# 2U rackmount GPU server

**Who and why**
- Data centres that run compute jobs on graphics cards and want four cards, local storage and redundant power in one 2U box.
- Sold bare: the buyer adds processors, memory, drives and cards.
- 3,000 a year.

**What it must carry**
- Two LGA 3647 processors of 150 W each and 16 DDR4 modules.
- Four double-width PCIe cards, up to 267 mm long, 111 mm high and 300 W each.
- Eight 3.5-inch SATA drives, changed from the front while running.
- One low-profile PCIe card at the front and one at the rear.
- USB at both ends; video and at least two network ports at the rear.

**Fit**
- 19-inch rack, 2U: panel 482.6 mm wide, holes 465.1 mm apart, 450 mm between posts, 88.9 mm from one server to the next.
- Runs on slide rails with three keyholes a side for 7 mm heads.
- Loaded, it must not touch the server below.
- At most 950 mm behind the face of the posts and 40 mm in front, handles included.
- No more than 25 kg as sold.

**Power and air**
- 200 to 240 V mains. Full load must continue with one power supply dead or pulled out.
- Air from front to rear, inlet 10 to 35 °C, in a full rack.
- Air warms by no more than 25 K at full load.

**Service**
- Drives, power supplies and fans change without tools.
- A drive's release takes no more than 10 N, a cover latch no more than 25 N.
- Fans can be reached without pulling the whole server out of the rack.

**Standards**
- IEC 62368-1 safety; EIA-310 rack; PCIe card brackets.

# The design

## What 2,000 W in 88 mm asks for

Four cards take 1,200 W and the processors 300 W. Fans, drives, memory and boards bring the budget to 2,000 W.

- Current at 12 V: 2,000 / 12 = 167 A.
- Air at a 25 K rise, with the loss of a 94 % efficient supply: 2,000 / 0.94 = 2,128 W, and 2,128 / (1.2 × 1,005 × 25) = 71 l/s. I aim for 20 K, which is 88 l/s.
- One supply must carry everything, so each is a 2,200 W unit of the common CRPS format, 73.5 × 40 × 265 mm. At 2,000 W, 200 V and 94 % efficiency it draws 10.6 A. That is too much for a 10 A inlet, so it has a C20.

## Fitting cards, boards and supplies side by side

The tub is 438 mm wide outside and 436 mm inside.

| Choice | Taken | Alternative | Why it loses |
|---|---|---|---|
| Graphics cards | flat, two high, in a cage along each wall | four flat in one layer | 4 × 111 = 444 mm, over 436 |
| Processors | in line on a board 174 mm wide between the cages, memory on both sides | side by side | two 78 mm bolsters and 16 memory sockets at 9.3 mm need 305 mm, and the cages leave 176 |
| Supplies | under the main board | behind it | 283 + 514 + 265 = 1,062 mm, over 950 |
| Drives | two rows of four | three rows | 2 + 3 × 28.2 + 1 = 87.6 mm; the lid's underside is at 87 |
| Lid | three covers | one | reaching a fan would mean pulling out the full length |

Two rows of drives leave a 27 mm strip above them for grilles, the front card and the control panel.

The height under the lid is fully used. The supplies end at 41 mm and a steel deck at 42.5. The main board's top is at 47.5, the processor sinks' top at 82.5, and the lid at 87.

## Moving the air

80 mm is the largest common fan that stands under the lid. Five span the width, with a 13 mm gap for cables closed by foam. Each graphics cage needs 600 / (1.2 × 1,005 × 20) = 25 l/s through tightly packed cards, so the two outer fans have a second one in series.

A film duct leads the middle fan's air through the front processor sink, and a baffle leads it on to the rear one. The in-line layout has a price: at 15 l/s the front processor warms the rear one's air by 8 K.

## Getting a drive out with one finger

A SATA connector can take 45 N to mate. The tray's lever is 73.5 mm from pivot to tip and about 7.4 mm from pivot to claw, roughly ten to one, so the hand gives about 5 N. The claw hooks into a window in the divider. When the lever opens by 40°, its heel pushes on the divider's edge and moves the tray out by about 5 mm.

A sliding release holds the lever's tip. Its spring has 0.35 mm wire, a 3.25 mm mean diameter, ten turns and an 18 mm free length, which gives 0.43 N/mm. Pressed to 10 mm it pushes back with 3.5 N.

## Opening the covers

Front and rear covers slide 10 mm on pins in wall slots, then lift; the rear one's two captive thumb screws are undone first. Each button bends a 0.8 mm spring leaf, 14 mm wide, until its tip drops 2.5 mm. With the button 27 mm from the root, F = 6EIδ / (a²(3L − a)) gives 13 N at the front (L = 68 mm) and 17 N at the rear (L = 54 mm). A 1.0 mm leaf would take 33 N at the rear.

The middle cover spans only the fans. Two side catches free it at about 7 N each; it then tilts 9° and draws forwards from under the rear cover. The server comes out about 360 mm for this.

## Keeping the floor off the server below

The body is 88 mm high at an 88.9 mm pitch, so the floor may sag by less than 0.9 mm. The tub is 1.0 mm steel: (438 + 2 × 86.5) × 799 × 1 mm weighs 3.8 kg before holes, and 1.5 mm would add 1.9 kg. Instead, the deck over the supplies acts as a rib. Eight screws tie it to the floor and two to the rear panel. A folded beam crosses the floor behind the front row of fans.

## Pieces, materials and processes

| Pieces | Material | Process at 3,000 a year | What it asks of the shape |
|---|---|---|---|
| Tub, covers, rear panel, deck, cage roof, GPU and riser brackets | galvanised steel 1.0 | turret punch, press brake | one thickness, bend reliefs, formed collars for threads |
| Ears | DC01 steel 2.0, powder coated | turret punch, press brake | flush rivets and screws |
| Cage floor, floor beam, bay wall, GPU cage ends | galvanised steel 1.0 | laser, press brake where bent | few holes, no embossed forms |
| Dividers, tray pans, slot frames, blanks, fan cages, folded wall posts | galvanised steel 0.7 to 1.0 | progressive die | lanced tabs, sound webs between holes |
| Cover leaves, side catches | 301 spring steel 0.8 and 0.5 | progressive die | wide bend radii |
| Bezels, releases, grilles, cheeks, control panel, fan caps | PC-ABS V0 | injection moulding | even walls, draft |
| Tray levers | PBT-GF30 V0 | injection moulding | side core for the pivot |
| Light pipes | clear PC V0 | injection moulding | polished mould |
| Handles | A380 aluminium | die casting, drilled and tapped | draft from the middle plane |
| Processor sinks | copper base, aluminium fins | sawn and ground; folded fins soldered on | flat base |
| Duct and baffle; seals | PC film; foam | steel-rule die | straight folds |
| Boards | FR4 | laminated, reflowed | room round the screws |

Bought: fans, supplies, sockets, bolster plates, heat pipe, rivets, screws, standoffs and cables.

## Order of assembly

1. Weld posts and beam into the tub; set studs and standoffs; rivet on the ears with their handles.
2. Build the drive cage with its front riser, control board, panels and backplane, and rivet it in.
3. Rivet in side catches and fan cages. Screw down the power board, stand the bay wall in its slots and screw the deck over it.
4. Screw down the main board. Rivet in the rear panel and screw the deck to it.
5. Fit the buyer's processors, then their sinks, duct, fans, GPU cages, rear riser and baffle.
6. Slide in supplies and trays; close the covers.

## Check against the brief

| Target | Verdict |
|---|---|
| Rack 2U | met: 482.6 mm wide, 88 mm high, slots cover holes 465.1 mm apart; but the handles' bars end 0.5 mm beside the rack screws' axes, so these need an angled or ball-ended driver |
| Slide rails | studs met: three 7 mm heads a side; the rail must fit in the 6 mm between wall and post |
| Clear of the server below | to be tested: sag estimated under 1 mm, and 0.9 is available, so the estimate doesn't settle it; the loaded floor's sag has to be worked out with deck and beam, and the floor stiffened if it is over |
| 950 mm behind the posts, 40 in front | met: 827 mm to the supply handles, 28.5 mm to the front handles |
| 25 kg | to be tested: estimated 19 kg |
| Processors, memory, drives | places met; main board unfinished, see below |
| Four graphics cards | places met, lanes on the main board still to be routed; a 111 mm card passes the wall's box post with 0.5 mm to spare, and a 267 mm one leaves 67 mm to the cage's front end; slots at the PCIe brackets' 20.32 mm pitch |
| Low-profile cards | places met, one at each end; lanes still to be routed |
| Ports | places met: four USB in front; two USB, one video and three network at the rear; the processors have no graphics, so the video socket would stay dark without a controller of its own: a 1.5 W chip stands 43 mm in front of it, under a sink like the network chip's; its lane is still to be routed |
| Full load on one supply | not shown yet: 2,200 W rated against 2,000, of which 500 is estimated; the parts' draw has to be added up, and the takeover tested with one supply pulled out |
| Air front to rear, 35 °C inlet, 25 K rise | direction met; temperatures to be tested |
| No tools for drives, supplies, fans | met for supplies; missed for fans when the ears are screwed to the rack, since the server must first come out: those screws must become finger-turned ones or a latch, with room beside the handles; missed for drives: the tray comes out by hand, but four screws hold the drive in it; before release they must give way to pins in the pan and a spring clip, for which the room beside the drive has to be worked out |
| Release 10 N | spring 3.5 N; friction to be tested |
| Cover latch 25 N | met by calculation: 17 N at worst |
| Fans without full pull-out | met: about 360 mm |
| IEC 62368-1 | to be tested |

**Weak spots**
- The front is the narrowest place in the air path. Bezels, grilles and card bay have about 5,000 mm² of openings. At 71 l/s that is 14 m/s and a loss of roughly 330 Pa, while a fan gives 750 Pa at no flow. What its curve leaves for cards and sinks at the working flow has to be worked out; if that is too little, the front needs larger openings. The vents in the front cover help little with another server 0.9 mm above.
- The front and middle covers' vents are 3.5 mm squares, 3.5 × √2 = 4.95 mm across the corners, to stay within the 5 mm that IEC 62368-1 allows above the 12 V circuits without a flame test. Squares of 4.2 mm would be 5.9 mm across the corners; the smaller ones have 31 % less open area.
- The main board's memory and PCIe lanes are still to be routed. It can't compute until they are.
- Each graphics slot gets eight lanes, not sixteen.
- Changing the front card means power off, front cover off, and one cheek and the control panel unscrewed.
- The large sheet blanks can't be tumbled; they need a pass through a deburring belt before bending.
- The model doesn't have the drives' pins and spring clip yet: it still has the four screws in each drive.

design.py (build123d, millimetres) builds the pieces and their assembly, and ends with product, the parts list, where each made piece names the folder of its shop programs. Its other words: bodies: what moves as one, the first standing still; joins: how the copies of a body hold; joints: a tree, each at 0 in the pose drawn; after: joints that move first; holds_by: the pair that keeps a setting, or hand, or load; lifts_off: kept on by its weight, or free to be pulled out; stops: copies that meet at the end of a range; followers: pushed along until they touch; springs: their two ends; cables: drawn only; order: each copy with the way it comes from, and how far; show: about six seconds of the product at work; comes_out: pulls right out; flexes: a piece that bends as the hinge; pushed: stays until it is moved on; limbs: a latch, tab or flap that bends as part of its piece; yearly: how many are made in a year; spec: the ratings, loads, sizes and flows of such a product; turn: leaves its place by turning; tools: tool points with their payload. Part 1 of 3:

FILE: design.py
"""2U rack server for two processors and four GPUs, with eight hot-swap drive trays."""
from math import radians, sin

from build123d import *


AXES = {"x": Vector(1, 0, 0), "y": Vector(0, 1, 0), "z": Vector(0, 0, 1)}
CUT = Mode.SUBTRACT
SIDES = (-1, 1)


def both(points):
    return [(side * x, y) for x, y in points for side in SIDES]


def row(middle, pitch, count):
    return [middle + (k - (count - 1) / 2) * pitch for k in range(count)]


def grid(xs, ys):
    return [(x, y) for x in xs for y in ys]


def staggered(x, y, pitch, columns, rows):
    return [(u, v) for k, v in enumerate(row(y, pitch * sin(radians(60)), rows)) for u in row(x, pitch, columns - k % 2)]


# Sheet, fasteners and forms
T, THIN = 1, 0.8
RIVET_D, RIVET_HOLE, RIVET_HEAD, RIVET_TAIL = 3.2, 3.3, 4.7, 3
CLINCH_D, STANDOFF_H, TALL_STANDOFF_H, LONG_STANDOFF_H = 4.2, 4, 6, 12
M3_CLEAR, COLLAR_H = 3.4, 1
BOSS_D, PILOT_D, TAPPING_CLEAR = 4.6, 1.8, 2.5
DRAFT, SHUT_OFF = 0.6, 3

# Tub and covers
HEIGHT, DEPTH, WALL, RIM = 88, 800, 219, 86.5
INSIDE, LID, BACK = WALL - T, HEIGHT - T, DEPTH - T
SKIRT_GAP, SKIRT_Z, SKIRT_START = 0.3, 68, 23
COVER_X, WALL_CONTACTS = WALL + SKIRT_GAP + T, grid(row(398, 48, 16), [71.5])
FRONT_SEAM, REAR_SEAM, SEAM_GAP = 187, 353, 0.5
JOGGLE_RUN, JOGGLE_DROP, LIP = 4.5, 1.5, 8
COVER_TRAVEL, PIN_Z, PIN_SLOT, LID_TILT, LID_RISE = 10, 78, 5, 9, 12
FRONT_PINS, MIDDLE_PINS, REAR_PINS = (29, 175), (223, 335), (400, 770)
FRONT_BUTTON, REAR_BUTTON, BUTTON_D, BUTTON_HOLE = (178, 76), (192, 371), 17, 21
LEAF_T, LEAF_Z, LEAF_TIP, LEAF_DROP, LEAF_ROOT = 0.8, 81, 5, 2.5, -25
LEAF_RIVETS = [(-34, -7.5), (-30, 0), (-34, 7.5)]
VENT, LID_VENT, VENT_PITCH, FINE_VENT, FINE_PITCH = 4.2, 3.5, 6.2, 2.8, 4
FRONT_VENTS, MIDDLE_VENTS = (-175, -53, 56, 166), row(0, 84, 5)
DIMPLES = grid((-201, -122, 18, 201), (32.5, 116.5))
COVER_TABS, COVER_TAB_W = (-187, -97, 97, 187), 21
CATCH_Y, CATCH_Z, CATCH_T, CATCH_W, CATCH_H, CATCH_ROOT = 204, 71, 0.5, 18, 12, 51
CATCH_BAR, CATCH_NOTCH = (76.5, 81.5), 22
CATCH_RIVETS = grid(row(0, 20, 2), [46])
RAIL_STUDS, POST_YS, POST_FOOT, POST_H, BOX_POST = grid((267, 482, 694), [25]), (403.5, 605), 3, 70, (7.5, 11, 82)
THUMB_SCREWS, RETAINER_D, THUMB_TRAVEL = both([(90, 81)]), 5.5, 4
BEAM_Y, BEAM_H = (281.5, 294.5), 12

# Ears and handles: rack 19 2U
RACK_W, EAR_T, EAR_Y = 482.6, 2, -4
EAR_SLOTS = grid([233.2], (21.8, 50.4))
EAR_RIVETS = [(22, 8.7), (22, 52.7), (36, 22)]
HANDLE_X, HANDLE_W, HANDLE_Z, HANDLE_SPAN, HANDLE_OUT, HANDLE_THREAD = 226.5, 11, 35, 52, 26.5, 10

# Drive cage and trays: drive 3.5
BAY_PITCH, ROW_PITCH, CAGE_DEPTH = 107.75, 28.2, 169
COLUMNS, DIVIDERS = row(0, BAY_PITCH, 4), row(0, BAY_PITCH, 5)
CAGE_Z = 30.7
CAGE_H = 2 * ROW_PITCH + T
ROOF_Z = CAGE_Z + CAGE_H / 2
RUNNER_W, RUNNER_L, RUNNER_YS, SLIT = 9, 14, row(82, 20, 8), 1.5
BACKPLANE_SCREWS = grid([6], row(0, 45, 2))
CAGE_RIVETS, ROOF_RIVETS = grid(COLUMNS, [CAGE_DEPTH + 9]), grid((62, 150), [66.5])
TRAY_W, TRAY_H, PAN_T, BEZEL_BACK = 106, 26.7, 0.7, 12
TRAY_ZS = row(CAGE_Z + (T + TRAY_H - ROW_PITCH) / 2, ROW_PITCH, 2)
DRIVE_W, DRIVE_END, PAN_END, BAY_KEYS = 101.6, 165.5, 153, grid([62], [z + 7.5 for z in TRAY_ZS])
FACE, BASE, SKIN, FACET_X, FACET_Z = -8, -1, 1.7, (-43, 41), 7
PIVOT, LEVER_LEFT, LEVER_TIP, BAR_Z, BAR_BACK, LEVER_SWING = (-46.5, 2.5), -52.4, 27, 5.8, -4.5, 40
CLAW_X, CLAW_Y, CLAW_Z, CLAW_T, RIB_BACK, KNUCKLE = -55.4, 5, 3.6, 4.4, 0, 2.6
CLAW = [(LEVER_LEFT + 3, BASE), (LEVER_LEFT, BASE), (LEVER_LEFT - 0.1, CLAW_Y), (CLAW_X, CLAW_Y), (CLAW_X, CLAW_Y + 1.6), (-52, CLAW_Y + 3.4), (-46.5, CLAW_Y)]
HEEL, HEEL_Z = [(-53.9, -0.2), (-53, -2), (-50, -2), (-50, -0.2)], (-5, 1)
STOP_X, STOP_Y = (PIVOT[0] - 1.5, PIVOT[0] + 7), BEZEL_BACK - 3
CLAW_WINDOWS = grid([CLAW_Y + 2.8], [z + CLAW_Z for z in TRAY_ZS])
RELEASE_X, RELEASE_Z, RELEASE_TRAVEL, NOSE_X, NOSE_ROOM, RELEASE_FOOT = (28, 37), 4, 3, 23.2, -2.4, 46
SPRING_X, SPRING_Y, SPRING_D, SPRING_WIRE = (30, 43), -1.5, 3.6, 0.35
COIL_R, COIL_WIRE, COIL_Z, COIL_LEGS = 1.5, 0.5, (-1.2, -7.4), ((-37.5, FACE + SKIN + 0.25), (-33.2, BASE - 0.05))
BEZEL_SCREWS, DRIVE_LAMP_X, DRIVE_LAMP_Z = [(-32, 0), (25.2, 0)], 47.5, 2.3
PIPE_W, PIPE_H, PIPE_X, PIPE_ZS, PIPE_PEGS = 1.1, 2, 51.5, (-0.5, 3.2), grid(row(84, 24, 3), [-3.2])
PIPE_RUN = [(DRIVE_LAMP_X, -3.6), (DRIVE_LAMP_X, BASE), (PIPE_X, BEZEL_BACK + 4), (PIPE_X, CAGE_DEPTH - 1.5)]

# Top row of the front
PANEL_W, PANEL_H, PANEL_Z, PANEL_DEPTH, PANEL_T, PANEL_RIM = 106.8, 27.2, 73.3, 11, 1.6, 1.4
CELL, CELL_PITCH, CELL_R = 5, 6.2, 0.7
GRILLE_SCREWS = both([(48.3, 0)])
CHEEK_W, CHEEK_XS, CHEEK_FIELD, CHEEK_SCREW, CHEEK_PEG = 13, (-100.7, -7), (4.6, 21), (-4.1, -5), (-4.1, 6)
CONTROL_SCREWS = [GRILLE_SCREWS[0], (26.5, 8.5)]
DISPLAY_X, USB_XS, SWITCH_XS, LAMP_XS = -8.4, (9.1, 43.1), (22.4, 30.4), row(26.4, 5.5, 4)
DISPLAY, USB, SWITCH_Z, SWITCH_D = (15.5, 8, 11.5), (14.6, 17, 15.6), 3.7, 4.6
CONTROL_HOLES, USB_LEGS = both([(46, 36)]), both(grid([6.57], (9.3, 14.98)))  # stacked USB 3 A socket

# Card slots: PCIe bracket, pitch 20.32
SLOT_PITCH, BLANK_W, LONG_BLANK, SHORT_BLANK, FRAME_DEPTH = 20.32, 18.42, 120, 79.2, 13
BLANK_SCREW_Y, TAB_EDGES, CARD_OFFSET, SLOT_BACK, LONG_CARD = 5.08, (-6.67, 12.38), 6, 89, 312
SLOT_ZS, FRONT_SLOT_Z, REAR_SLOT_Z = row(1.6, SLOT_PITCH, 4), -1.5, -0.5
SLOT, SLOT_DEPTH, SLOT_KEY, CARD_EDGE = (89, 7.5, 11), 7.6, 30, 84.3
TOP_Z = 84.5
GPU_X, GPU_Y, GPU_FRAME_Y, GPU_TAB_X = (88, 203), (412, 787.5), 755, 203.6
GPU_Z, GPU_RIVET_XS, GUIDE_Y, GUIDE_RIVET_Y = (T + TOP_Z) / 2, row(147.5, 40, 3), 420, 430
GPU_FOOT, GPU_PIN, GPU_LIP = (180, 404), (167.5, GPU_FRAME_Y + 7.5), 9
LIFT_TAB, LIFT_TAB_Y = (6, 22), 739
GPU_WALL_RIVETS = grid((GUIDE_RIVET_Y, GPU_PIN[1]), row(GPU_Z, 61, 2))
RISER_HOLES = grid((-125, 37, 138), row(0, 60, 2))
RISER_Y = 578
FRONT_TAB_X, FRONT_FRAME_H, SHORT_RIVETS, SHORT_REACH = -14.5, 26.1, (-68, -39, -10), 68.8
FRONT_RISER_X, FRONT_RISER_HOLES = FRONT_TAB_X - SHORT_REACH, grid((38, 152), [67.5])
REAR_TAB_X, REAR_FRAME_Y, REAR_FRAME_H = -69.8, 777, 22.5
SPINE_X, SPINE_Y, SPINE_HEAD, SPINE_BOW, SPINE_BOW_Y = (-8, 11), (607, 794), (-70, 68), 86, 692
SPINE_LOBES, LOBE_D = both([(45, 790.5)]), 9
SPINE_SCREWS, SPINE_HOLES = grid((27, 58), [72.5]), grid((624, 674), [66.5])

# Fans: fan 80
FAN, FAN_DEEP, FAN_HOLES, FAN_Y = 80, 38, 71.5, -21.4
FAN_CAGE_W, FAN_CAGE_D, FAN_TAB_Z = 84.2, 49, 82.5
FAN_XS = [-174.9 + k * FAN_CAGE_W for k in range(3)] + [174.9 - k * FAN_CAGE_W for k in (1, 0)]
FAN_ROWS = (269, 339)
PLAIN_FANS, TAB_FANS = grid((FAN_XS[0], FAN_XS[4]), FAN_ROWS), grid(FAN_XS[1:4], FAN_ROWS[:1])
FANS = PLAIN_FANS + TAB_FANS
FAN_RIVETS, FAN_TAB_Y, CAP_T, FAN_LATCH_Z, FAN_SOCKET = both([(26, 6.5)]), 5, 1.5, 75, (28, 9)
SEAL_Y, LID_SEAL_T, CABLE_SEAL_T = (FAN_ROWS[0] - 11, FAN_ROWS[0] - 1), 6, 7

# Supplies (CRPS), deck and boards
PSU, PSU_XS, PSU_CARD_Z, PSU_CATCH, PSU_LATCH_ROOT = (73.5, 265, 40), (-37.5, 37.5), 9.2, -8, -42
DECK_X, DECK_Z, DECK_Y = 75.5, 41.5, (285, 797.5)
PSU_FACE = BACK - PSU[1]
DECK_SCREW_X, DECK_FOOT_X, DECK_TAB_Z, DECK_TAB_H, DIVIDER_TABS = 81.5, 86.5, 25, 20, (580, 750)
DECK_SCREWS, DECK_REAR_SCREWS = both(grid([DECK_SCREW_X], (302, 450, 624, 761))), both([(DECK_SCREW_X, DECK_TAB_Z)])
REAR_FLOOR_RIVETS, REAR_WALL_RIVETS = both([(110, 791), (195, 791)]), grid([791], (15, 58))
BOARD_T, CARD_T = 2, 1.6
MAIN_Z = DECK_Z + STANDOFF_H
MAIN_TOP = MAIN_Z + BOARD_T
MAIN_HOLES = both([(46.5, 295), (46.5, 453), (68, 624), (68, 760)])
POWER_HOLES, SPACERS, BUMPERS = both([(149, 398), (60, 430), (60, 505)]), both([(108.5, 329)]), both(grid([68], (340, 400, 506, 566)))
CPUS, SOCKET, BOLSTER, CPU_H = [(0, 380), (0, 524)], (59.4, 82, 5), (78, 108, 2), 4
SPRING_STUDS, CORNER_STUDS, GUIDE_PINS = both([(34.5, 0)]), [(-33.5, -47.5), (33.5, 47.5)], [(-33.5, 47.5), (33.5, -47.5)]
SINK_STUDS, BOLSTER_SCREWS, SINK_T, SINK_HOLE = SPRING_STUDS + CORNER_STUDS, both(grid([21.5], (-50, 50))), 4, 4.5
FIN_T, FIN_PITCH, FIN_H, SINK_FINS, SINK_STACKS, REGULATOR_FINS = 0.3, 1.8, 22, (43, 36, 36), grid([0], row(0, 48, 2)), (36, 19, 6)  # fins: count, length and length of the top flange
DIMMS, DIMM_KEY, DIMM_L = both(grid(row(68.5, 9.3, 4), (366, 532))), 4.25, 133.75
EJECTOR_PIVOT, EJECTOR_SWING = (70, 3.5), 25
REGULATORS, CHIPSET, NETWORK, VIDEO, CHIP_H, SINK_BASE = [(0, 305), (0, 593)], (38, 660), (-54, 733), (54, 733), 3, 2
REGULATOR_PINS, CHIPSET_PINS, NETWORK_PINS, PIN_HOLE = both([(36.5, 0)]), [(-19.5, -24), (19.5, 24)], [(-11.5, -5), (11.5, 5)], 3.2
REGULATOR_SINK, CHIPSET_SINK, PIN_ROOM = (80, 20), (47, 59, 10), 10
LAN_XS, REAR_USB_X, VGA_X = (-64, -45, -26), 33, 62
DUCT_X, DUCT_Y, DUCT_TOP, DUCT_TAB, TONGUE_Y, FILM = 41.5, (281, 393), 83.4, (350, 370), (466, 570), 0.5
BAFFLE = [(130, FAN_ROWS[0] - 0.5), (130, 348), (86.4, 409), (86.4, 448), (DUCT_X, TONGUE_Y[0]), (DUCT_X, TONGUE_Y[1])]
HEADERS = {"power 8": (18, 9.6, 12.8), "power 20": (43.2, 9.6, 12.8), "fan": (10.2, 5.8, 8), "data": (24, 6, 8), "drive": (44, 6, 8.15)}
GPU_HEADERS = both(grid((114, 134), (373, 398)))
FEED_HEADERS, POWER_FAN_HEADERS = both(grid([122], (341, 317))), both([(122, 301)])
POWER_20, POWER_8, MAIN_20, MAIN_8 = (-95, 381), (95, 381), (-96, 334), (99, 312)
MAIN_DATA, MAIN_LANES = [(99, 344), (-95, 297), (-106, 297)], grid((-77, 77), row(684, 27, 4))
DRIVE_SOCKETS = grid([x + 20.7 for x in COLUMNS], [z - TRAY_H / 2 + PAN_T + 3.5 for z in TRAY_ZS])
DRIVE_LAMPS = grid([x + PIPE_X for x in COLUMNS], TRAY_ZS)
BACKPLANE_FANS, BACKPLANE_POWER, BACKPLANE_DATA = grid((-182, -130, -22, 86, 191), [53.5]), (97, 23), (-8, 20)
RISER_POWER, RISER_DATA, CONTROL_DATA = (-145, 0), grid((-149, -140), (-25, 25)), (10, 38)
FRONT_RISER_POWER, FRONT_RISER_DATA = (57, 69), (128, 68)


# Features
def on(axis, at):
    """The sketch plane across an axis: (y, z) on x, (x, z) on y, (x, y) on z."""
    return {"x": Plane.YZ.offset(at), "y": Plane.XZ.offset(-at), "z": Plane.XY.offset(at)}[axis]


def pull(sketch, axis, span, mode, taper=0):
    extrude(sketch.sketch, abs(span[1] - span[0]), dir=AXES[axis] * (1 if span[1] > span[0] else -1), taper=taper, mode=mode)


def prism(axis, span, outline, r=0, mode=Mode.ADD, taper=0):
    with BuildSketch(on(axis, span[0])) as sketch:
        Polygon(*outline, align=None)
        if r:
            fillet(sketch.vertices(), r)
    pull(sketch, axis, span, mode, taper)


def pads(axis, span, points, w, h, r=0, mode=Mode.ADD, taper=0):
    with BuildSketch(on(axis, span[0])) as sketch:
        with Locations(*points):
            RectangleRounded(w, h, r) if r else Rectangle(w, h)
    pull(sketch, axis, span, mode, taper)


def posts(axis, span, points, d, mode=Mode.ADD, taper=0):
    with BuildSketch(on(axis, span[0])) as sketch:
        with Locations(*points):
            Circle(d / 2)
    pull(sketch, axis, span, mode, taper)


def block(xs, ys, zs, mode=Mode.ADD):
    with Locations((sum(xs) / 2, sum(ys) / 2, sum(zs) / 2)):
        Box(*[abs(b - a) for a, b in (xs, ys, zs)], mode=mode)


def holes(axis, span, points, d):
    posts(axis, span, points, d, CUT)


def windows(axis, span, points, w, h, r=0):
    pads(axis, span, points, w, h, r, CUT)


def honeycomb(axis, span, points, across, r=0, field=None):
    with BuildSketch(on(axis, span[0])) as sketch:
        with Locations(*points):
            RegularPolygon(across / 2, 6, major_radius=False, rotation=30)
        if r:
            fillet(sketch.vertices(), r)
        if field:
            RectangleRounded(*field, CELL_R, mode=Mode.INTERSECT)
    pull(sketch, axis, span, CUT)


def cones(axis, span, points, d0, d1, mode=Mode.ADD):
    way = AXES[axis] * (span[1] - span[0])
    with Locations(*[Plane(on(axis, span[0]).from_local_coords(p), z_dir=way) for p in points]):
        Cone(d0 / 2, d1 / 2, way.length, align=(Align.CENTER, Align.CENTER, Align.MIN), mode=mode)


def beyond(span, by):
    return span[1] + (by if span[1] > span[0] else -by)


def countersinks(axis, span, points, head=RIVET_HEAD, hole=RIVET_HOLE):
    """Countersunk on the span's first face."""
    holes(axis, span, points, hole)
    cones(axis, (span[0], beyond(span[::-1], (hole - head) / 2)), points, head, hole, CUT)


def collars(axis, span, points):
    """Extruded and tapped M3; the collar stands on the span's second face."""
    posts(axis, (span[1], beyond(span, COLLAR_H)), points, 3 + abs(span[1] - span[0]))
    holes(axis, (span[0], beyond(span, COLLAR_H)), points, 3)


def dimples(axis, span, points, d, h):
    """Embossed; the dimple stands on the span's second face."""
    cones(axis, (span[1], beyond(span, h)), points, d + 2 * h, d)
    cones(axis, (span[0], span[0] + beyond(span, h) - span[1]), points, d + 2 * h, d, CUT)


def fold(axis, span, path, t=T, r=None):
    """Bent sheet: path is one face, and the metal lies to its left."""
    face = [Vector(p) for p in path]
    normals = [(b - a).normalized().rotate(Axis.Z, 90) for a, b in zip(face, face[1:])]
    pairs = list(zip(normals[:1] + normals, normals + normals[-1:]))
    back = [p + (m + n) * (t / (1 + m.dot(n))) for p, (m, n) in zip(face, pairs)]
    with BuildSketch(on(axis, span[0])) as sketch:
        Polygon(*face, *back[::-1], align=None)
        for p, q, (m, n) in list(zip(face, back, pairs))[1:-1]:
            outer, inner = (p, q) if m.cross(n).Z > 0 else (q, p)
            fillet(sketch.vertices().sort_by_distance(outer)[0], (r or t) + t)
            fillet(sketch.vertices().sort_by_distance(inner)[0], r or t)
    pull(sketch, axis, span, Mode.ADD)


def turned(profile):
    with BuildSketch(Plane.XZ) as sketch:
        Polygon(*profile, align=None)
    revolve(sketch.sketch, Axis.Z)


def mirrored(points):
    return points + [(-x, y) for x, y in points[::-1]]


def flipped(part):
    return mirror(part, Plane.YZ)


# Chassis
FLOOR_RIVETS = CAGE_RIVETS + [(x + u, y + v) for x, y in FANS for u, v in FAN_RIVETS] + REAR_FLOOR_RIVETS
FLOOR_STANDOFFS = POWER_HOLES + SPACERS + DECK_SCREWS + both([GPU_FOOT, GPU_PIN])
WALL_CATCH_RIVETS = [(CATCH_Y + y, z) for y, z in CATCH_RIVETS]

def make_tub():
    across, slot_z = (-WALL, WALL), PIN_Z + (PIN_SLOT - CLINCH_D) / 2
    with BuildPart() as tub:
        fold("y", (0, BACK), [(-WALL, RIM), (-WALL, 0), (WALL, 0), (WALL, RIM)])
        for ys, travel in ((FRONT_PINS, -COVER_TRAVEL), (MIDDLE_PINS, 0), (REAR_PINS, COVER_TRAVEL)):  # slots for the covers' pins
            windows("x", across, [(y + travel / 2, slot_z) for y in ys], abs(travel) + CLINCH_D, PIN_SLOT)
            windows("x", across, [(y + travel - travel / 25, slot_z + 6) for y in ys], PIN_SLOT, PIN_SLOT + 12)
        for y, way in ((FRONT_BUTTON[1], -1), (REAR_BUTTON[1], 1)):  # pocket, passage, ramp and mouth for a leaf's tip
            low, under, half, far = LEAF_Z - LEAF_DROP - 1.4, LEAF_Z - LEAF_DROP + 0.5, LEAF_TIP / 2 + 0.5, COVER_TRAVEL
            path = [(-half, low), (-half, LEAF_Z), (half, LEAF_Z), (half, under), (half + 0.5, under), (far - half, LEAF_Z + 1.3), (far - half, RIM), (far + half, RIM), (far + half, low)]
            prism("x", across, [(y + way * u, z) for u, z in path], mode=CUT)
        y, low = MIDDLE_PINS[1], slot_z - PIN_SLOT / 2
        prism("x", across, [(y, low), (y, RIM), (y - 40, RIM), (y - PIN_SLOT / 2, low)], mode=CUT)  # the tilted middle cover's rear pins leave forward
        windows("x", across, [(CATCH_Y, CATCH_Z + CATCH_NOTCH - 1)], CATCH_NOTCH, 2 * CATCH_NOTCH, CATCH_NOTCH / 2 - 0.01)  # scooped for a finger
        windows("x", across, [(184, 64.5)], 20, 2.5)
        holes("x", across, RAIL_STUDS, CLINCH_D)
        holes("z", (0, T), FLOOR_STANDOFFS, CLINCH_D)
        windows("z", (0, T), grid([0], DIVIDER_TABS), T + 0.2, 12.2)
        countersinks("z", (0, T), FLOOR_RIVETS)
        for side in SIDES:
            countersinks("x", (side * WALL, side * INSIDE), EAR_RIVETS + ROOF_RIVETS + WALL_CATCH_RIVETS + REAR_WALL_RIVETS)
            dimples("x", (side * INSIDE, side * WALL), WALL_CONTACTS, 3, SKIRT_GAP)  # earth the covers' skirts
        windows("x", across, grid(row(745, FINE_PITCH, 11), row(54, FINE_PITCH, 7)), FINE_VENT, FINE_VENT)
    return tub.part

def make_rear_panel():
    through, edge = (BACK - T, BACK), INSIDE - 2.5
    with BuildPart() as panel:
        block((-edge, edge), through, (3.5, RIM - 2.5))
        fold("x", (-edge, edge), [(BACK, 50), (BACK, RIM), (BACK - 11, RIM)])
        windows("z", (RIM - T, RIM), [(0, SPINE_Y[1] - 5.5)], 3 - 2 * SPINE_HEAD[0], 12, 3)  # the riser bracket lies in the top flange
        holes("z", (RIM - T, RIM), SPINE_LOBES, LOBE_D + 1)
        for side in SIDES:
            fold("x", (side * 88, side * edge), [(BACK - 13, T), (BACK, T), (BACK, 50)])
        fold("z", (5, 68), [(INSIDE, BACK - 13), (INSIDE, BACK), (-INSIDE, BACK), (-INSIDE, BACK - 13)])
        block((T - DECK_X, DECK_X - T), through, (0, DECK_Z), CUT)
        inner, outer, tip = GPU_X[0] + 2.3, GPU_TAB_X - GPU_LIP, GPU_FRAME_Y + FRAME_DEPTH - 0.5
        windows("y", through, both([((inner + outer) / 2, 41.5)]), outer - inner + 6, 72)
        windows("y", through, both([(147, 70.5)]), 94, 21)
        for side in SIDES:  # the windows' sides reach in to the GPUs' slot frames
            for path in ([(inner, tip), (inner, BACK), (inner - 5, BACK)], [(outer + 5, BACK), (outer, BACK), (outer, tip)]):
                fold("z", (7, 76), [(side * x, y) for x, y in path][::side])
        windows("y", through, grid(LAN_XS, [MAIN_TOP + 6.8]), 16.4, 14)
        windows("y", through, [(REAR_USB_X, MAIN_TOP + USB[2] / 2)], USB[0] + 0.4, USB[2] + 0.4)
        windows("y", through, [(VGA_X, MAIN_TOP + 6.3)], 31, 11)
        windows("y", through, [(REAR_TAB_X + 36, TOP_Z - REAR_FRAME_H / 2)], 68, 18)
        windows("y", through, grid((8, 14.2, 42.5), row(74.5, VENT_PITCH, 3)) + grid(row(4, VENT_PITCH, 6), row(52.5, VENT_PITCH, 3)), VENT, VENT)
        dimples("y", through[::-1], SPINE_SCREWS, 7, BACK - T - SPINE_Y[1])
        holes("y", (SPINE_Y[1], BACK), SPINE_SCREWS, M3_CLEAR)
        holes("y", through, DECK_REAR_SCREWS, M3_CLEAR)
        collars("y", through[::-1], THUMB_SCREWS)
        holes("z", (T, 2 * T), REAR_FLOOR_RIVETS, RIVET_HOLE)
        holes("x", (-INSIDE, INSIDE), REAR_WALL_RIVETS, RIVET_HOLE)
    return panel.part


def make_wall_post():
    with BuildPart() as post:
        fold("z", row(0, POST_H, 2), [(0, -5.5), (0, 5.5), (-15, 5.5), (-15, -7.5), (-21, -7.5), (-21, 2.5)])
    return post.part


def make_box_post():
    w, length, h = BOX_POST
    with BuildPart() as post:
        pads("z", (0, h), [(0, 0)], w, length, 1.5)
        windows("z", (0, h), [(0, 0)], w - 2 * T, length - 2 * T, 1.5 - T)
    return post.part


def make_floor_beam():
    """Stiffens the floor behind the fans."""
    y = BEAM_Y[0]
    with BuildPart() as beam:
        fold("x", (3 - INSIDE, INSIDE - 3), [(y, T + BEAM_H), (y, T), (y + 7.5, T)])
        block((-128, 128), (y + 5, BEAM_Y[1]), (T, 2 * T))
    return beam.part


def cover(span, pins):
    fold("y", span, [(COVER_X, SKIRT_Z), (COVER_X, HEIGHT), (-COVER_X, HEIGHT), (-COVER_X, SKIRT_Z)])
    for side in SIDES:
        countersinks("x", (side * COVER_X, side * (COVER_X - T)), grid(pins, [PIN_Z]))


def joggle(xs, start):
    """A lip that steps down to pass under the next cover, with a relief at each side."""
    block((xs[0] - 1.5, xs[1] + 1.5), (start - 1, start + 20), (LID, HEIGHT), CUT)
    low = LID - JOGGLE_DROP
    fold("x", xs, [(start - 2, LID), (start, LID), (start + JOGGLE_RUN, low), (start + JOGGLE_RUN + LIP, low)])


def leaf_rivets(button):
    return both([(button[0] + x, button[1] + y) for x, y in LEAF_RIVETS])


def button_seats(button):
    holes("z", (LID, HEIGHT), both([button]), BUTTON_HOLE)
    holes("z", (LID, HEIGHT), both([(button[0] + 15, button[1])]), 2)
    countersinks("z", (HEIGHT, LID), leaf_rivets(button))


def make_front_cover():
    with BuildPart() as lid:
        cover((SKIRT_START, FRONT_SEAM), FRONT_PINS)
        block((3.5 - WALL, WALL - 3.5), (0, SKIRT_START), (LID, HEIGHT))
        joggle((-210, 210), FRONT_SEAM - 3.5)
        dimples("z", (LID - JOGGLE_DROP, HEIGHT - JOGGLE_DROP), grid(row(0, 50, 9), [FRONT_SEAM + 6]), 2, JOGGLE_DROP - T)  # touch the middle cover
        button_seats(FRONT_BUTTON)
        dimples("z", (HEIGHT, LID), DIMPLES, 5, 0.8)
        windows("z", (LID, HEIGHT), [p for x in FRONT_VENTS for p in grid(row(x, VENT_PITCH, 8), row(167.5, VENT_PITCH, 4))], LID_VENT, LID_VENT)
    return lid.part


def make_middle_cover():
    with BuildPart() as lid:
        cover((FRONT_SEAM + SEAM_GAP, REAR_SEAM), MIDDLE_PINS)
        for x in COVER_TABS:
            joggle((x - COVER_TAB_W / 2, x + COVER_TAB_W / 2), REAR_SEAM - 4)
        block((-COVER_X, COVER_X), (FRONT_SEAM, FRONT_SEAM + 2), (SKIRT_Z, LID - 3), CUT)  # room to tilt
        windows("x", (-COVER_X, COVER_X), [(CATCH_Y, CATCH_Z + CATCH_H / 2)], CATCH_W, CATCH_H, 1)
        windows("z", (LID, HEIGHT), [p for x in MIDDLE_VENTS for p in grid(row(x, VENT_PITCH, 9), row(203.5, VENT_PITCH, 3))], LID_VENT, LID_VENT)
    return lid.part


def make_rear_cover():
    with BuildPart() as lid:
        cover((REAR_SEAM + SEAM_GAP, DEPTH - 2.5), REAR_PINS)
        for side in SIDES:
            fold("x", (side * 62, side * (WALL - 3)), [(DEPTH, 74), (DEPTH, HEIGHT), (DEPTH - 10, HEIGHT)])
        block((-60.5, 60.5), (DEPTH - 10, DEPTH), (LID, HEIGHT))
        holes("y", (BACK, DEPTH), THUMB_SCREWS, RETAINER_D)
        button_seats(REAR_BUTTON)
        windows("z", (LID, HEIGHT), grid(row(0, FINE_PITCH, 41), row(742.5, FINE_PITCH, 9)), FINE_VENT, FINE_VENT)
    return lid.part


def make_leaf(button):
    """The catch under a cover's button, which stands over the origin; its tip lies in the wall."""
    tip, root, under = WALL + 0.1 - button[0], LID - LEAF_T, LEAF_Z - LEAF_T
    with BuildPart() as leaf:
        fold("y", (-12, 12), [(-39, root), (LEAF_ROOT + 1, root), (LEAF_ROOT + 11, under), (tip, under)], LEAF_T, 4 * LEAF_T)
        half = [(-39, 12), (LEAF_ROOT - 2, 12), (LEAF_ROOT - 2, 7), (tip - 12, 7), (tip - 4, LEAF_TIP / 2), (tip, LEAF_TIP / 2)]
        prism("z", (under, LID), half + [(x, -y) for x, y in half[::-1]], 0.6, Mode.INTERSECT)
        holes("z", (root, LID), LEAF_RIVETS, RIVET_HOLE)
        holes("z", (under, LEAF_Z), [(0, 0)], TAPPING_CLEAR)
    return leaf.part


def make_front_leaf():
    return make_leaf(FRONT_BUTTON)


def make_rear_leaf():
    return make_leaf(REAR_BUTTON)


BUTTON_H = HEIGHT - LEAF_Z


def make_button():
    with BuildPart() as button:
        posts("z", (0, BUTTON_H), [(0, 0)], BUTTON_D, taper=1)
        fillet(button.edges().group_by(Axis.Z)[-1], 1.5)
        with Locations((0, 0, BUTTON_H + 79.8)):
            Sphere(80, rotation=(90, 0, 0), mode=CUT)  # dished for the finger
        posts("z", (0, BUTTON_H - 1.8), [(0, 0)], BUTTON_D - 3, CUT, 1)
        posts("z", (BUTTON_H - 1.8, 0), [(0, 0)], BOSS_D, taper=1)
        holes("z", (0, BUTTON_H - 1.3), [(0, 0)], PILOT_D)
    return button.part


def make_side_catch():
    """A leaf inside the wall. Its tongue flares out through the wall's notch, over the sill of the cover's window; a finger presses its bar."""
    through, foot, (low, top) = (-CATCH_T, 0), CATCH_ROOT - 10, CATCH_BAR
    with BuildPart() as catch:
        pads("x", through, [(0, (foot + top) / 2)], CATCH_W + 12, top - foot, 2)
        windows("x", through, [(0, (CATCH_ROOT + 1 + low) / 2)], CATCH_W + 4, low - CATCH_ROOT - 1, 1)
        fold("y", (-4, 4), [(COVER_X - INSIDE + 0.3, CATCH_Z + 0.5), (0, low - 1), (0, top - 1)], CATCH_T, 4 * CATCH_T)
        holes("x", through, CATCH_RIVETS, RIVET_HOLE)
    return catch.part


HANDLE_SCREWS = grid([HANDLE_X], row(HANDLE_Z, HANDLE_SPAN, 2))


def make_right_ear():
    leg, face = INSIDE - EAR_T, (EAR_Y, EAR_Y + EAR_T)
    with BuildPart() as ear:
        fold("z", (2.5, HEIGHT - 2.5), [(leg, 45), (leg, EAR_Y), (WALL + 4, EAR_Y)], EAR_T)
        block((leg, INSIDE), (12, 45), (70, HEIGHT), CUT)
        block((WALL + 2, WALL + 6), face, (0, HEIGHT))
        pads("y", face, [((RACK_W / 2 + WALL + 2) / 2, HEIGHT / 2)], RACK_W / 2 - WALL - 2, HEIGHT, 1.5)
        windows("y", face, EAR_SLOTS, 10.4, 6.6, 3.29)
        countersinks("y", face[::-1], HANDLE_SCREWS, 9, 6.2)
        countersinks("x", (leg, INSIDE), EAR_RIVETS)
        windows("x", (leg, INSIDE), CLAW_WINDOWS, 7, CLAW_T + 2)
    return ear.part


def make_left_ear():
    return flipped(make_right_ear())


def make_handle(tapped=True):
    with BuildPart() as handle:
        with BuildSketch(Plane.YZ):
            RectangleRounded(2 * HANDLE_OUT, HANDLE_SPAN + 7.6, 19)
            RectangleRounded(2 * HANDLE_OUT - 13, HANDLE_SPAN - 7.6, 12, mode=CUT)
            Rectangle(2 * HANDLE_OUT, 2 * HANDLE_SPAN, align=(Align.MIN, Align.CENTER), mode=CUT)
        extrude(amount=HANDLE_W / 2, taper=1.5)
        fillet(handle.edges().group_by(Axis.X)[-1], 0.8)
        mirror(about=Plane.YZ)
        if tapped:  # M4
            holes("y", (0, -HANDLE_THREAD), grid([0], row(0, HANDLE_SPAN, 2)), 4)
            holes("y", (0, -12), grid([0], row(0, HANDLE_SPAN, 2)), 3.3)
            cones("y", (0, -0.75), grid([0], row(0, HANDLE_SPAN, 2)), 5.5, 4, CUT)
    return handle.part


# Drive cage
def make_cage_floor():
    with BuildPart() as floor:
        block((DIVIDERS[0] - T / 2, DIVIDERS[4] + T / 2), (0, CAGE_DEPTH + 16), (T, 2 * T))
        holes("z", (T, 2 * T), CAGE_RIVETS, RIVET_HOLE)
    return floor.part


def make_divider(sides=SIDES, key=-1):
    """Its runners are lanced and its feet bent to each side in turn; two tabs stop the trays and carry the backplane."""
    x, top, through = T / 2, CAGE_H / 2, (-T / 2, T / 2)
    with BuildPart() as divider:
        block(through, (0, CAGE_DEPTH - 3.5), (2.5 - top, top - 2.5))
        fold("y", (RUNNER_YS[0] - RUNNER_L / 2, CAGE_DEPTH - 5), [(RUNNER_W, top), (-x, top), (-x, top - 5)])
        windows("x", through, grid(RUNNER_YS, [(RUNNER_W + 0.4 - 3 * x) / 2]), RUNNER_L + 2 * SLIT, RUNNER_W + 0.4 + 3 * x)
        for y, side in zip(RUNNER_YS, 4 * sides):
            for path in ([(RUNNER_W, x), (-x, x), (-x, -5)], [(-x, 5 - top), (-x, -top), (RUNNER_W, -top)]):
                fold("y", row(y, RUNNER_L, 2), [(side * u, z) for u, z in path][::side])
        for _, z in BACKPLANE_SCREWS:
            fold("z", row(z, 7.4, 2), [(11, CAGE_DEPTH), (-x, CAGE_DEPTH), (-x, CAGE_DEPTH - 10)])
        windows("x", through, [(y, z - CAGE_Z) for y, z in CLAW_WINDOWS], 6, CLAW_T + 2)
        collars("y", (CAGE_DEPTH, CAGE_DEPTH - T), BACKPLANE_SCREWS)
        dimples("x", through[::key], [(y, z - CAGE_Z) for y, z in BAY_KEYS], 4, 1.9)  # only a pan's low wall passes these
    return divider.part


def make_left_cage_side():
    return make_divider((1, 1))


def make_cage_side():
    return flipped(make_divider((1, 1), 1))


FRONT_FRAME_RIVETS = [(FRONT_TAB_X + x, PANEL_DEPTH + T - 7.5) for x in SHORT_RIVETS]
CHEEKS = [Pos(x, 0, PANEL_Z) * Rot(0, turn, 0) for x, turn in zip(CHEEK_XS, (0, 180))]
CHEEK_SCREWS, CHEEK_PEGS = ([(x - side * u, PANEL_Z - side * v) for x, side in zip(CHEEK_XS, SIDES)] for u, v in (CHEEK_SCREW, CHEEK_PEG))
PANEL_SCREWS = [(COLUMNS[k] + u, PANEL_Z + v) for k, spots in ((0, GRILLE_SCREWS), (3, GRILLE_SCREWS), (2, CONTROL_SCREWS)) for u, v in spots] + CHEEK_SCREWS
CONTROL_Z = ROOF_Z + TALL_STANDOFF_H
CONTROL_TOP = CONTROL_Z + CARD_T


def make_cage_roof():
    edge, top, front = DIVIDERS[4] + T / 2, ROOF_Z + T, (PANEL_DEPTH, PANEL_DEPTH + T)
    bay = (FRONT_TAB_X - SHORT_BLANK + 0.8, FRONT_TAB_X + 0.8)
    with BuildPart() as roof:
        block((0.5 - edge, edge - 0.5), (PANEL_DEPTH + 2.5, CAGE_DEPTH - 2), (ROOF_Z, top))
        block(bay, (0, 20), (ROOF_Z, top))
        fold("y", (50, CAGE_DEPTH - 8), [(-INSIDE, 72), (-INSIDE, ROOF_Z), (INSIDE, ROOF_Z), (INSIDE, 72)])
        for span in ((0.5 - edge, bay[0] - 1.5), (bay[1] + SLOT_DEPTH + 0.3, edge - 0.5)):  # the shield behind the plastic panels, with room for a card to leave its slot
            fold("x", span, [(PANEL_DEPTH, RIM), (PANEL_DEPTH, ROOF_Z), (20, ROOF_Z)])
        x = COLUMNS[2]
        prism("y", front, [(x - 22, 64), (x + 52.3, 64), (x + 52.3, 83.5), (x + 34, 83.5), (x + 34, 77), (x + 19, 77), (x + 19, 83.5), (x - 22, 83.5)], mode=CUT)
        holes("y", front, PANEL_SCREWS + CHEEK_PEGS, TAPPING_CLEAR)
        windows("y", front, grid(CHEEK_XS[:1], row(PANEL_Z + 1.5, 6, 3)), FINE_VENT, FINE_VENT)
        holes("z", (ROOF_Z, top), [(x + u, v) for u, v in CONTROL_HOLES], CLINCH_D)
        countersinks("z", (ROOF_Z, top), FRONT_FRAME_RIVETS)
        holes("x", (-INSIDE, INSIDE), ROOF_RIVETS, RIVET_HOLE)
        tab = FRONT_RISER_X - TALL_STANDOFF_H
        for y, z in FRONT_RISER_HOLES:  # lanced tabs carry the front riser
            block((tab - 18, tab + 2 * T), row(y, 12 + 2 * SLIT, 2), (ROOF_Z, top), CUT)
            fold("y", row(y, 12, 2), [(tab, z + 5.5), (tab, ROOF_Z), (tab + 5, ROOF_Z)])
        holes("x", (tab, tab + T), FRONT_RISER_HOLES, CLINCH_D)
        windows("y", front, [p for x, n in ((COLUMNS[0], 15), (COLUMNS[3], 15), (19, 3)) for p in grid(row(x, 6, n), row(PANEL_Z + 1.5, 6, 3))], 4.8, 4.8)
    return roof.part


def panel(w, screws, sides=True):
    """A plastic face with a rim and screw bosses behind it."""
    span = (PANEL_T, PANEL_DEPTH)
    pads("y", (0, PANEL_T), [(0, 0)], w, PANEL_H)
    pads("y", span, [(0, 0)], w, PANEL_H, taper=DRAFT)
    with BuildPart(mode=Mode.PRIVATE) as hollow:
        pads("y", span[::-1], [(0, 0)], w + 0.2 - 2 * PANEL_RIM if sides else 2 * w, PANEL_H + 0.2 - 2 * PANEL_RIM, 1, taper=DRAFT)
        fillet(hollow.faces().sort_by(Axis.Y)[0].edges(), PANEL_RIM / 2)
    add(hollow.part, mode=CUT)
    posts("y", span, screws, BOSS_D, taper=DRAFT)
    posts("y", span[::-1], screws, PILOT_D, CUT, DRAFT)


def make_grille():
    with BuildPart() as grille:
        panel(PANEL_W, GRILLE_SCREWS)
        honeycomb("y", (0, PANEL_T), staggered(0, 0, CELL_PITCH, 15, 4), CELL, CELL_R)
    return grille.part


def make_cheek():
    with BuildPart() as cheek:
        panel(CHEEK_W, [CHEEK_SCREW], False)
        posts("y", (PANEL_T, PANEL_DEPTH + T + 0.5), [CHEEK_PEG], 2.5, taper=DRAFT)
        honeycomb("y", (0, PANEL_T), staggered(0, 0, CELL_PITCH, 3, 5), CELL, CELL_R, CHEEK_FIELD)
    return cheek.part

def make_control_panel():
    face, board = (0, PANEL_T), CONTROL_TOP - PANEL_Z
    with BuildPart() as bezel:
        panel(PANEL_W, CONTROL_SCREWS)
        honeycomb("y", face, staggered(-32.5, 0, CELL_PITCH, 5, 4), CELL, CELL_R)
        windows("y", face, [(DISPLAY_X, board + DISPLAY[2] / 2)], DISPLAY[0] + 0.8, DISPLAY[2] + 0.8, CELL_R)
        windows("y", face, grid(USB_XS, row(board + USB[2] / 2, 8.6, 2)), USB[0] - 0.4, 6.8, CELL_R)
        holes("y", face, grid(SWITCH_XS, [board + SWITCH_Z]), SWITCH_D + 1)
        holes("y", face, grid(LAMP_XS, [board - 2.4]), 1.8)
    return bezel.part

# Drive tray: the origin lies in the middle of the bay's mouth
def make_pan():
    x, z, shield = TRAY_W / 2, -TRAY_H / 2, (BEZEL_BACK, BEZEL_BACK + PAN_T)
    drive_holes = grid((DRIVE_END - 28.5, DRIVE_END - 28.5 - 101.6), [z + PAN_T + 6.35])  # drive 3.5, 6-32
    tops = (-z - 0.2, CLAW_Z - CLAW_T / 2 - 1)  # the right wall passes under the next tray's claw
    with BuildPart() as pan:
        fold("y", (BEZEL_BACK + 2, PAN_END), [(-x, tops[0]), (-x, z), (x, z), (x, tops[1])], PAN_T)
        for side, top, tail in zip(SIDES, tops, (tops[0], PIPE_ZS[0] - PIPE_H)):  # the bezel bears on the walls' ends
            block((side * x, side * (x - PAN_T)), (BEZEL_BACK, BEZEL_BACK + 2), (z + 2, top))
            knee, tip = PAN_END + 8, CAGE_DEPTH - T - 0.25  # each wall ends in a tapered tail that toes in
            block((side * x, side * (x - PAN_T)), (PAN_END - 1, PAN_END + 2), (z + 2, tail))
            fold("z", (z + 0.25, tail), [(side * x, PAN_END + 1.5), (side * x, knee), (side * (x - 1.1), tip)][::side], PAN_T)
            for edge, way in ((z + 0.25, 1), (tail, -1)):
                prism("x", (side * (x - 3), side * x), [(knee + 0.8, edge), (tip + 0.1, edge), (tip + 0.1, edge + way * 2.5)], mode=CUT)
        fold("x", (2.5 - x, x - 2.5), [(BEZEL_BACK, -z - 0.2), (BEZEL_BACK, z), (BEZEL_BACK + 5, z)], PAN_T)
        windows("y", shield, grid(row(-3.5, 6.2, 8) + [-45.5, -39.3, 41], row(0.6, 7, 3)), 5, 5)
        block((DRIVE_LAMP_X - 2, x - 2), shield, row(0, 2 * DRIVE_LAMP_Z + 2 * PIPE_H, 2), CUT)
        holes("x", (x - PAN_T, x), PIPE_PEGS, 1.7)
        holes("y", shield, BEZEL_SCREWS, TAPPING_CLEAR)
        windows("z", (z, z + PAN_T), grid([0], (55, 117)), 70, 50, 5)
        for side in SIDES:
            dimples("x", (side * x, side * (x - PAN_T)), drive_holes, 6, x - PAN_T - DRIVE_W / 2 - 0.2)
        holes("x", (-x, x), drive_holes, 4.2)  # a flat head lies in the dimple
    return pan.part


def make_light_pipe():
    """Two guides lead the backplane's lamps along the drive to the bezel's windows; three bridges peg them to the pan."""
    (left, right), wall, ys = row(PIPE_X, PIPE_W, 2), TRAY_W / 2 - PAN_T, (PIPE_RUN[0][1], BEZEL_BACK + 4, BEZEL_BACK + 18, PIPE_RUN[-1][1])
    with BuildPart() as pipe:
        for front, rear in zip(row(0, 2 * DRIVE_LAMP_Z, 2), PIPE_ZS):
            rise = list(zip(ys, (front, front, rear, rear)))
            prism("x", (0, wall), [(y, z + side * PIPE_H / 2) for side in SIDES for y, z in rise[::side]])
        prism("z", (-10, 10), [(x + side * PIPE_W / 2, y) for side in SIDES for x, y in PIPE_RUN[::side]], mode=Mode.INTERSECT)
        for y, z in PIPE_PEGS:
            block((left, right), row(y, 4, 2), PIPE_ZS)
            block((left, wall), row(y, 12, 2), (z - 2, PIPE_ZS[0] - PIPE_H / 2))
        posts("x", (wall, wall + PAN_T - 0.1), PIPE_PEGS, 1.6)
    return pipe.part


def make_facets(back=0):
    """The faceted front that bezel and lever share, moved back for its inside."""
    with BuildPart() as facets:
        for y, xs, z in ((BASE, (LEVER_LEFT, TRAY_W / 2), TRAY_H / 2), (FACE, FACET_X, FACET_Z)):
            with BuildSketch(on("y", y + back)):
                with Locations((sum(xs) / 2, 0)):
                    Rectangle(xs[1] - xs[0], 2 * z)
        loft(ruled=True)
    return facets.part


def lever_outline(gap):
    half = [(-56, 14), (-33.5 + 1.5 * gap, 14), (-24 + gap / 2, BAR_Z + gap), (LEVER_TIP + gap, BAR_Z + gap)]
    return half + [(x, -z) for x, z in half[::-1]]


def lever_seat():
    """The wide part of the lever's outline."""
    return [p for p in lever_outline(0.3) if p[0] < 0]


def make_triangles(spots, w, zs):
    """Triangles that point in (-1) or out (1), above and below the middle."""
    with BuildPart() as cutter:
        for x, way in spots:
            base, tip = zs[::way]
            for side in SIDES:
                prism("y", (FACE - 1, BASE), [(x - w / 2, side * base), (x + w / 2, side * base), (x, side * tip)], taper=DRAFT)
    return cutter.part


def make_wells():
    """Room in the bezel for the lever's heel and ribs and the release's nose; the mould shuts on its leaning sides."""
    out, along = Vector(0, -1).rotate(Axis.Z, -LEVER_SWING), Vector(-1, 0).rotate(Axis.Z, -LEVER_SWING)
    foot, relief = Vector(PIVOT) + out * (PIVOT[1] - BASE), Vector(PIVOT) + out.rotate(Axis.Z, LEVER_SWING / 2) * 3.25
    with BuildPart() as wells:
        prism("z", (-40, 40), [(PIVOT[0] + 0.3, BASE), (PIVOT[0], BASE + 0.2), relief, foot + along * 0.4, foot + along * 9, (-60, BASE)])
        pads("y", (FACE + SKIN, RIB_BACK + 0.2), [(-8, 0)], 56, 2 * BAR_Z + 0.6, taper=SHUT_OFF)
        pads("y", (FACE + SKIN, NOSE_ROOM), [(RELEASE_X[0] - 4, 0)], 10, 2 * RELEASE_Z + 0.4, taper=SHUT_OFF)
    return wells.part


def make_bezel():
    x, z, span = TRAY_W / 2, TRAY_H / 2, (BASE, BEZEL_BACK)
    with BuildPart() as bezel:
        add(make_facets())
        add(make_facets(SKIN), mode=CUT)
        pads("y", span, grid([0], row(0, TRAY_H - 1.55, 2)), TRAY_W, 1.55, taper=DRAFT)
        pads("y", span, [(x - 0.8, 0)], 1.6, TRAY_H - 1, taper=DRAFT)
        with BuildPart(mode=Mode.PRIVATE) as ribs:  # seats of the springs, stops of lever and release
            pads("y", (FACE, BEZEL_BACK), grid((-34, 4.5, RELEASE_X[0] - 0.7, SPRING_X[1] + 0.7), [0]), 1.5, TRAY_H - 1.4, taper=DRAFT)
            add(make_facets() + Pos(0, BASE + 10) * Box(TRAY_W, 20, TRAY_H, mode=Mode.PRIVATE), mode=Mode.INTERSECT)
        add(ribs.part)
        fillet([e for e in bezel.edges() if abs(e.tangent_at().Y) > 0.99 and e.length > 10 and 11 < abs(e.center().Z) < z - 1 and e.center().X > PIVOT[0]], 0.7)  # where ribs meet walls
        prism("y", (FACE, BAR_BACK), lever_outline(0.3), mode=CUT)
        pads("y", span, grid([PIVOT[0] + 2.5], row(0, TRAY_H - KNUCKLE - 0.4, 2)), 12, KNUCKLE - 0.4, taper=DRAFT)
        with BuildPart(mode=Mode.PRIVATE) as stop:  # meets the claw of the open lever
            block(STOP_X, (STOP_Y, BEZEL_BACK), (1 - z, z - 1))
            prism("z", (-z, z), [Vector(PIVOT) + (Vector(p) - PIVOT).rotate(Axis.Z, -LEVER_SWING) for p in CLAW], mode=CUT)
        add(stop.part)
        windows("y", (BEZEL_BACK, CLAW_Y - 1.5), [(x, CLAW_Z)], 4, CLAW_T + 2)  # room for the next tray's claw
        prism("y", (FACE, BASE + 0.2), lever_seat(), mode=CUT)
        block((20, RELEASE_X[1] + RELEASE_TRAVEL), (FACE, FACE + SKIN), row(0, 2 * RELEASE_Z + 0.4, 2), CUT)
        windows("y", (BEZEL_BACK, 5.8), [(SPRING_X[1] + 0.7, 0)], 3, 2 * RELEASE_Z + 0.6)  # the release's foot passes the spring's seat
        for side in SIDES:  # clear of the bend at the divider's foot
            prism("y", span, [(side * x, 0.5 - z), (side * x, -z), (side * (x - 0.5), -z)], mode=CUT)
        posts("y", (NOSE_ROOM, BEZEL_BACK), BEZEL_SCREWS, BOSS_D, taper=DRAFT)
        posts("y", (BEZEL_BACK, 2), BEZEL_SCREWS, PILOT_D, CUT, DRAFT)
        add(make_wells(), mode=CUT)
        holes("z", (-z, z), [PIVOT], 2)
        add(make_triangles([(-19 + 9.5 * k, (-1) ** (k + 1)) for k in range(6)], 8.5, (8, 11.4)) - make_facets(SKIN), mode=CUT)
        add(make_triangles([(38, -1)], 8, (8, 11.4)) - make_facets(0.5), mode=CUT)
        add(make_triangles([(DRIVE_LAMP_X, 1)], 4.5, (1, 5)), mode=CUT)  # windows for the drive's lamps
    return bezel.part


def make_lever():
    x, y = PIVOT
    with BuildPart() as lever:
        add(make_facets())
        add(make_facets(SKIN), mode=CUT)
        prism("y", (FACE, BASE), lever_outline(0), mode=Mode.INTERSECT)
        pads("y", (FACE + SKIN, BAR_BACK), grid([NOSE_X - 4], row(0, 2 * BAR_Z - 1.2, 2)), 6, 1.2)
        pads("y", (FACE + SKIN, RIB_BACK), grid([-11.5], row(0, 2 * BAR_Z - 1.4, 2)), 61, 1.4, taper=2)
        block((NOSE_X - 2.4, NOSE_X + 2.2), (FACE + SKIN, BAR_BACK), (-BAR_Z, BAR_Z))  # the tongue behind the release's nose
        prism("y", (FACE, FACE + 2.1), [(NOSE_X - 0.5, 0), (LEVER_TIP + 1, 4.4), (LEVER_TIP + 1, -4.4)], mode=CUT)
        prism("z", (-BAR_Z, BAR_Z), [(NOSE_X + 2.2, BAR_BACK - 1.2), (NOSE_X + 2.2, BAR_BACK), (NOSE_X + 1.4, BAR_BACK)], mode=CUT)
        with BuildPart(mode=Mode.PRIVATE) as lugs:
            pads("y", (FACE, 9), grid([x], row(0, TRAY_H - 2 * KNUCKLE - 2.8, 2)), 18, 2.5, taper=DRAFT)
            pads("y", (FACE, 9), [(x, CLAW_Z)], 18, CLAW_T, taper=DRAFT)
            prism("z", (-12, 12), [(LEVER_LEFT + 0.1, BASE), (FACET_X[0], FACE + 0.5), (x + 7, FACE + 0.5), (x + 2.8, y + 2), (x + 1, y + 3.2), (x - 3, y + 3.2),
                                   (LEVER_LEFT + 0.3, y)], mode=Mode.INTERSECT)
            add(make_facets(0.5) + Pos(0, BASE + 10) * Box(TRAY_W, 20, 24, mode=Mode.PRIVATE), mode=Mode.INTERSECT)
        add(lugs.part)
        prism("z", row(CLAW_Z, CLAW_T - 0.4, 2), CLAW)
        prism("z", HEEL_Z, HEEL)  # pries on the divider's front edge
        holes("z", (-12, 12), [PIVOT], 2.2)
        add(make_triangles([(-19 + 8.7 * k, (-1) ** (k + 1)) for k in range(5)], 8, (1, 4.2)), mode=CUT)
        add(make_triangles([(-36.4, -1), (-27.7, 1)], 8, (1, 4.2)) - make_facets(0.4), mode=CUT)
        add(make_triangles([(-42, -1), (-35, 1)], 7, (8, 11.2)) - make_facets(0.4), mode=CUT)
    return lever.part


def make_release():
    (left, right), front, back = RELEASE_X, FACE - 1, BEZEL_BACK - 0.2
    seat = FACE + SKIN + 0.2
    outline = [(NOSE_X, seat - 0.4), (NOSE_X + 2, front), (right, front), (right, seat + 1.4), (SPRING_X[0], seat + 1.4), (SPRING_X[0], back - 2),
               (RELEASE_FOOT, back - 2), (RELEASE_FOOT, back), (left, back), (left, seat), (NOSE_X, seat)]
    with BuildPart() as release:
        prism("z", (0, RELEASE_Z), outline, taper=DRAFT)
        prism("z", (0, 0.8), [(SPRING_X[0] - 1, 0.7), (RELEASE_FOOT - 1, back - 1.8), (SPRING_X[0] - 1, back - 1.8)])  # web of the long foot, which keeps it from cocking
        prism("y", (front, seat), [(NOSE_X, 0.3), (left, RELEASE_Z), (NOSE_X, RELEASE_Z)], mode=CUT)
        block((left + 0.5, right - 0.1), (seat, seat + 1.3), (0, RELEASE_Z + 1.8))  # flange behind the bezel's face
        holes("z", (0, RELEASE_Z), grid(row(32.5, 1.8, 4), [front - 0.2]), 1)  # grip
        mirror(about=Plane.XY)
        posts("x", (SPRING_X[0] - 0.5, SPRING_X[1] - 5.2), [(SPRING_Y, 0)], 2.4)
    return release.part


def make_coil(d, wire, length):
    with BuildPart() as spring:
        posts("z", (0, length), [(0, 0)], d)
        holes("z", (0, length), [(0, 0)], d - 2 * wire)
    return spring.part


def make_release_spring():
    return make_coil(SPRING_D, SPRING_WIRE, SPRING_X[1] - SPRING_X[0])
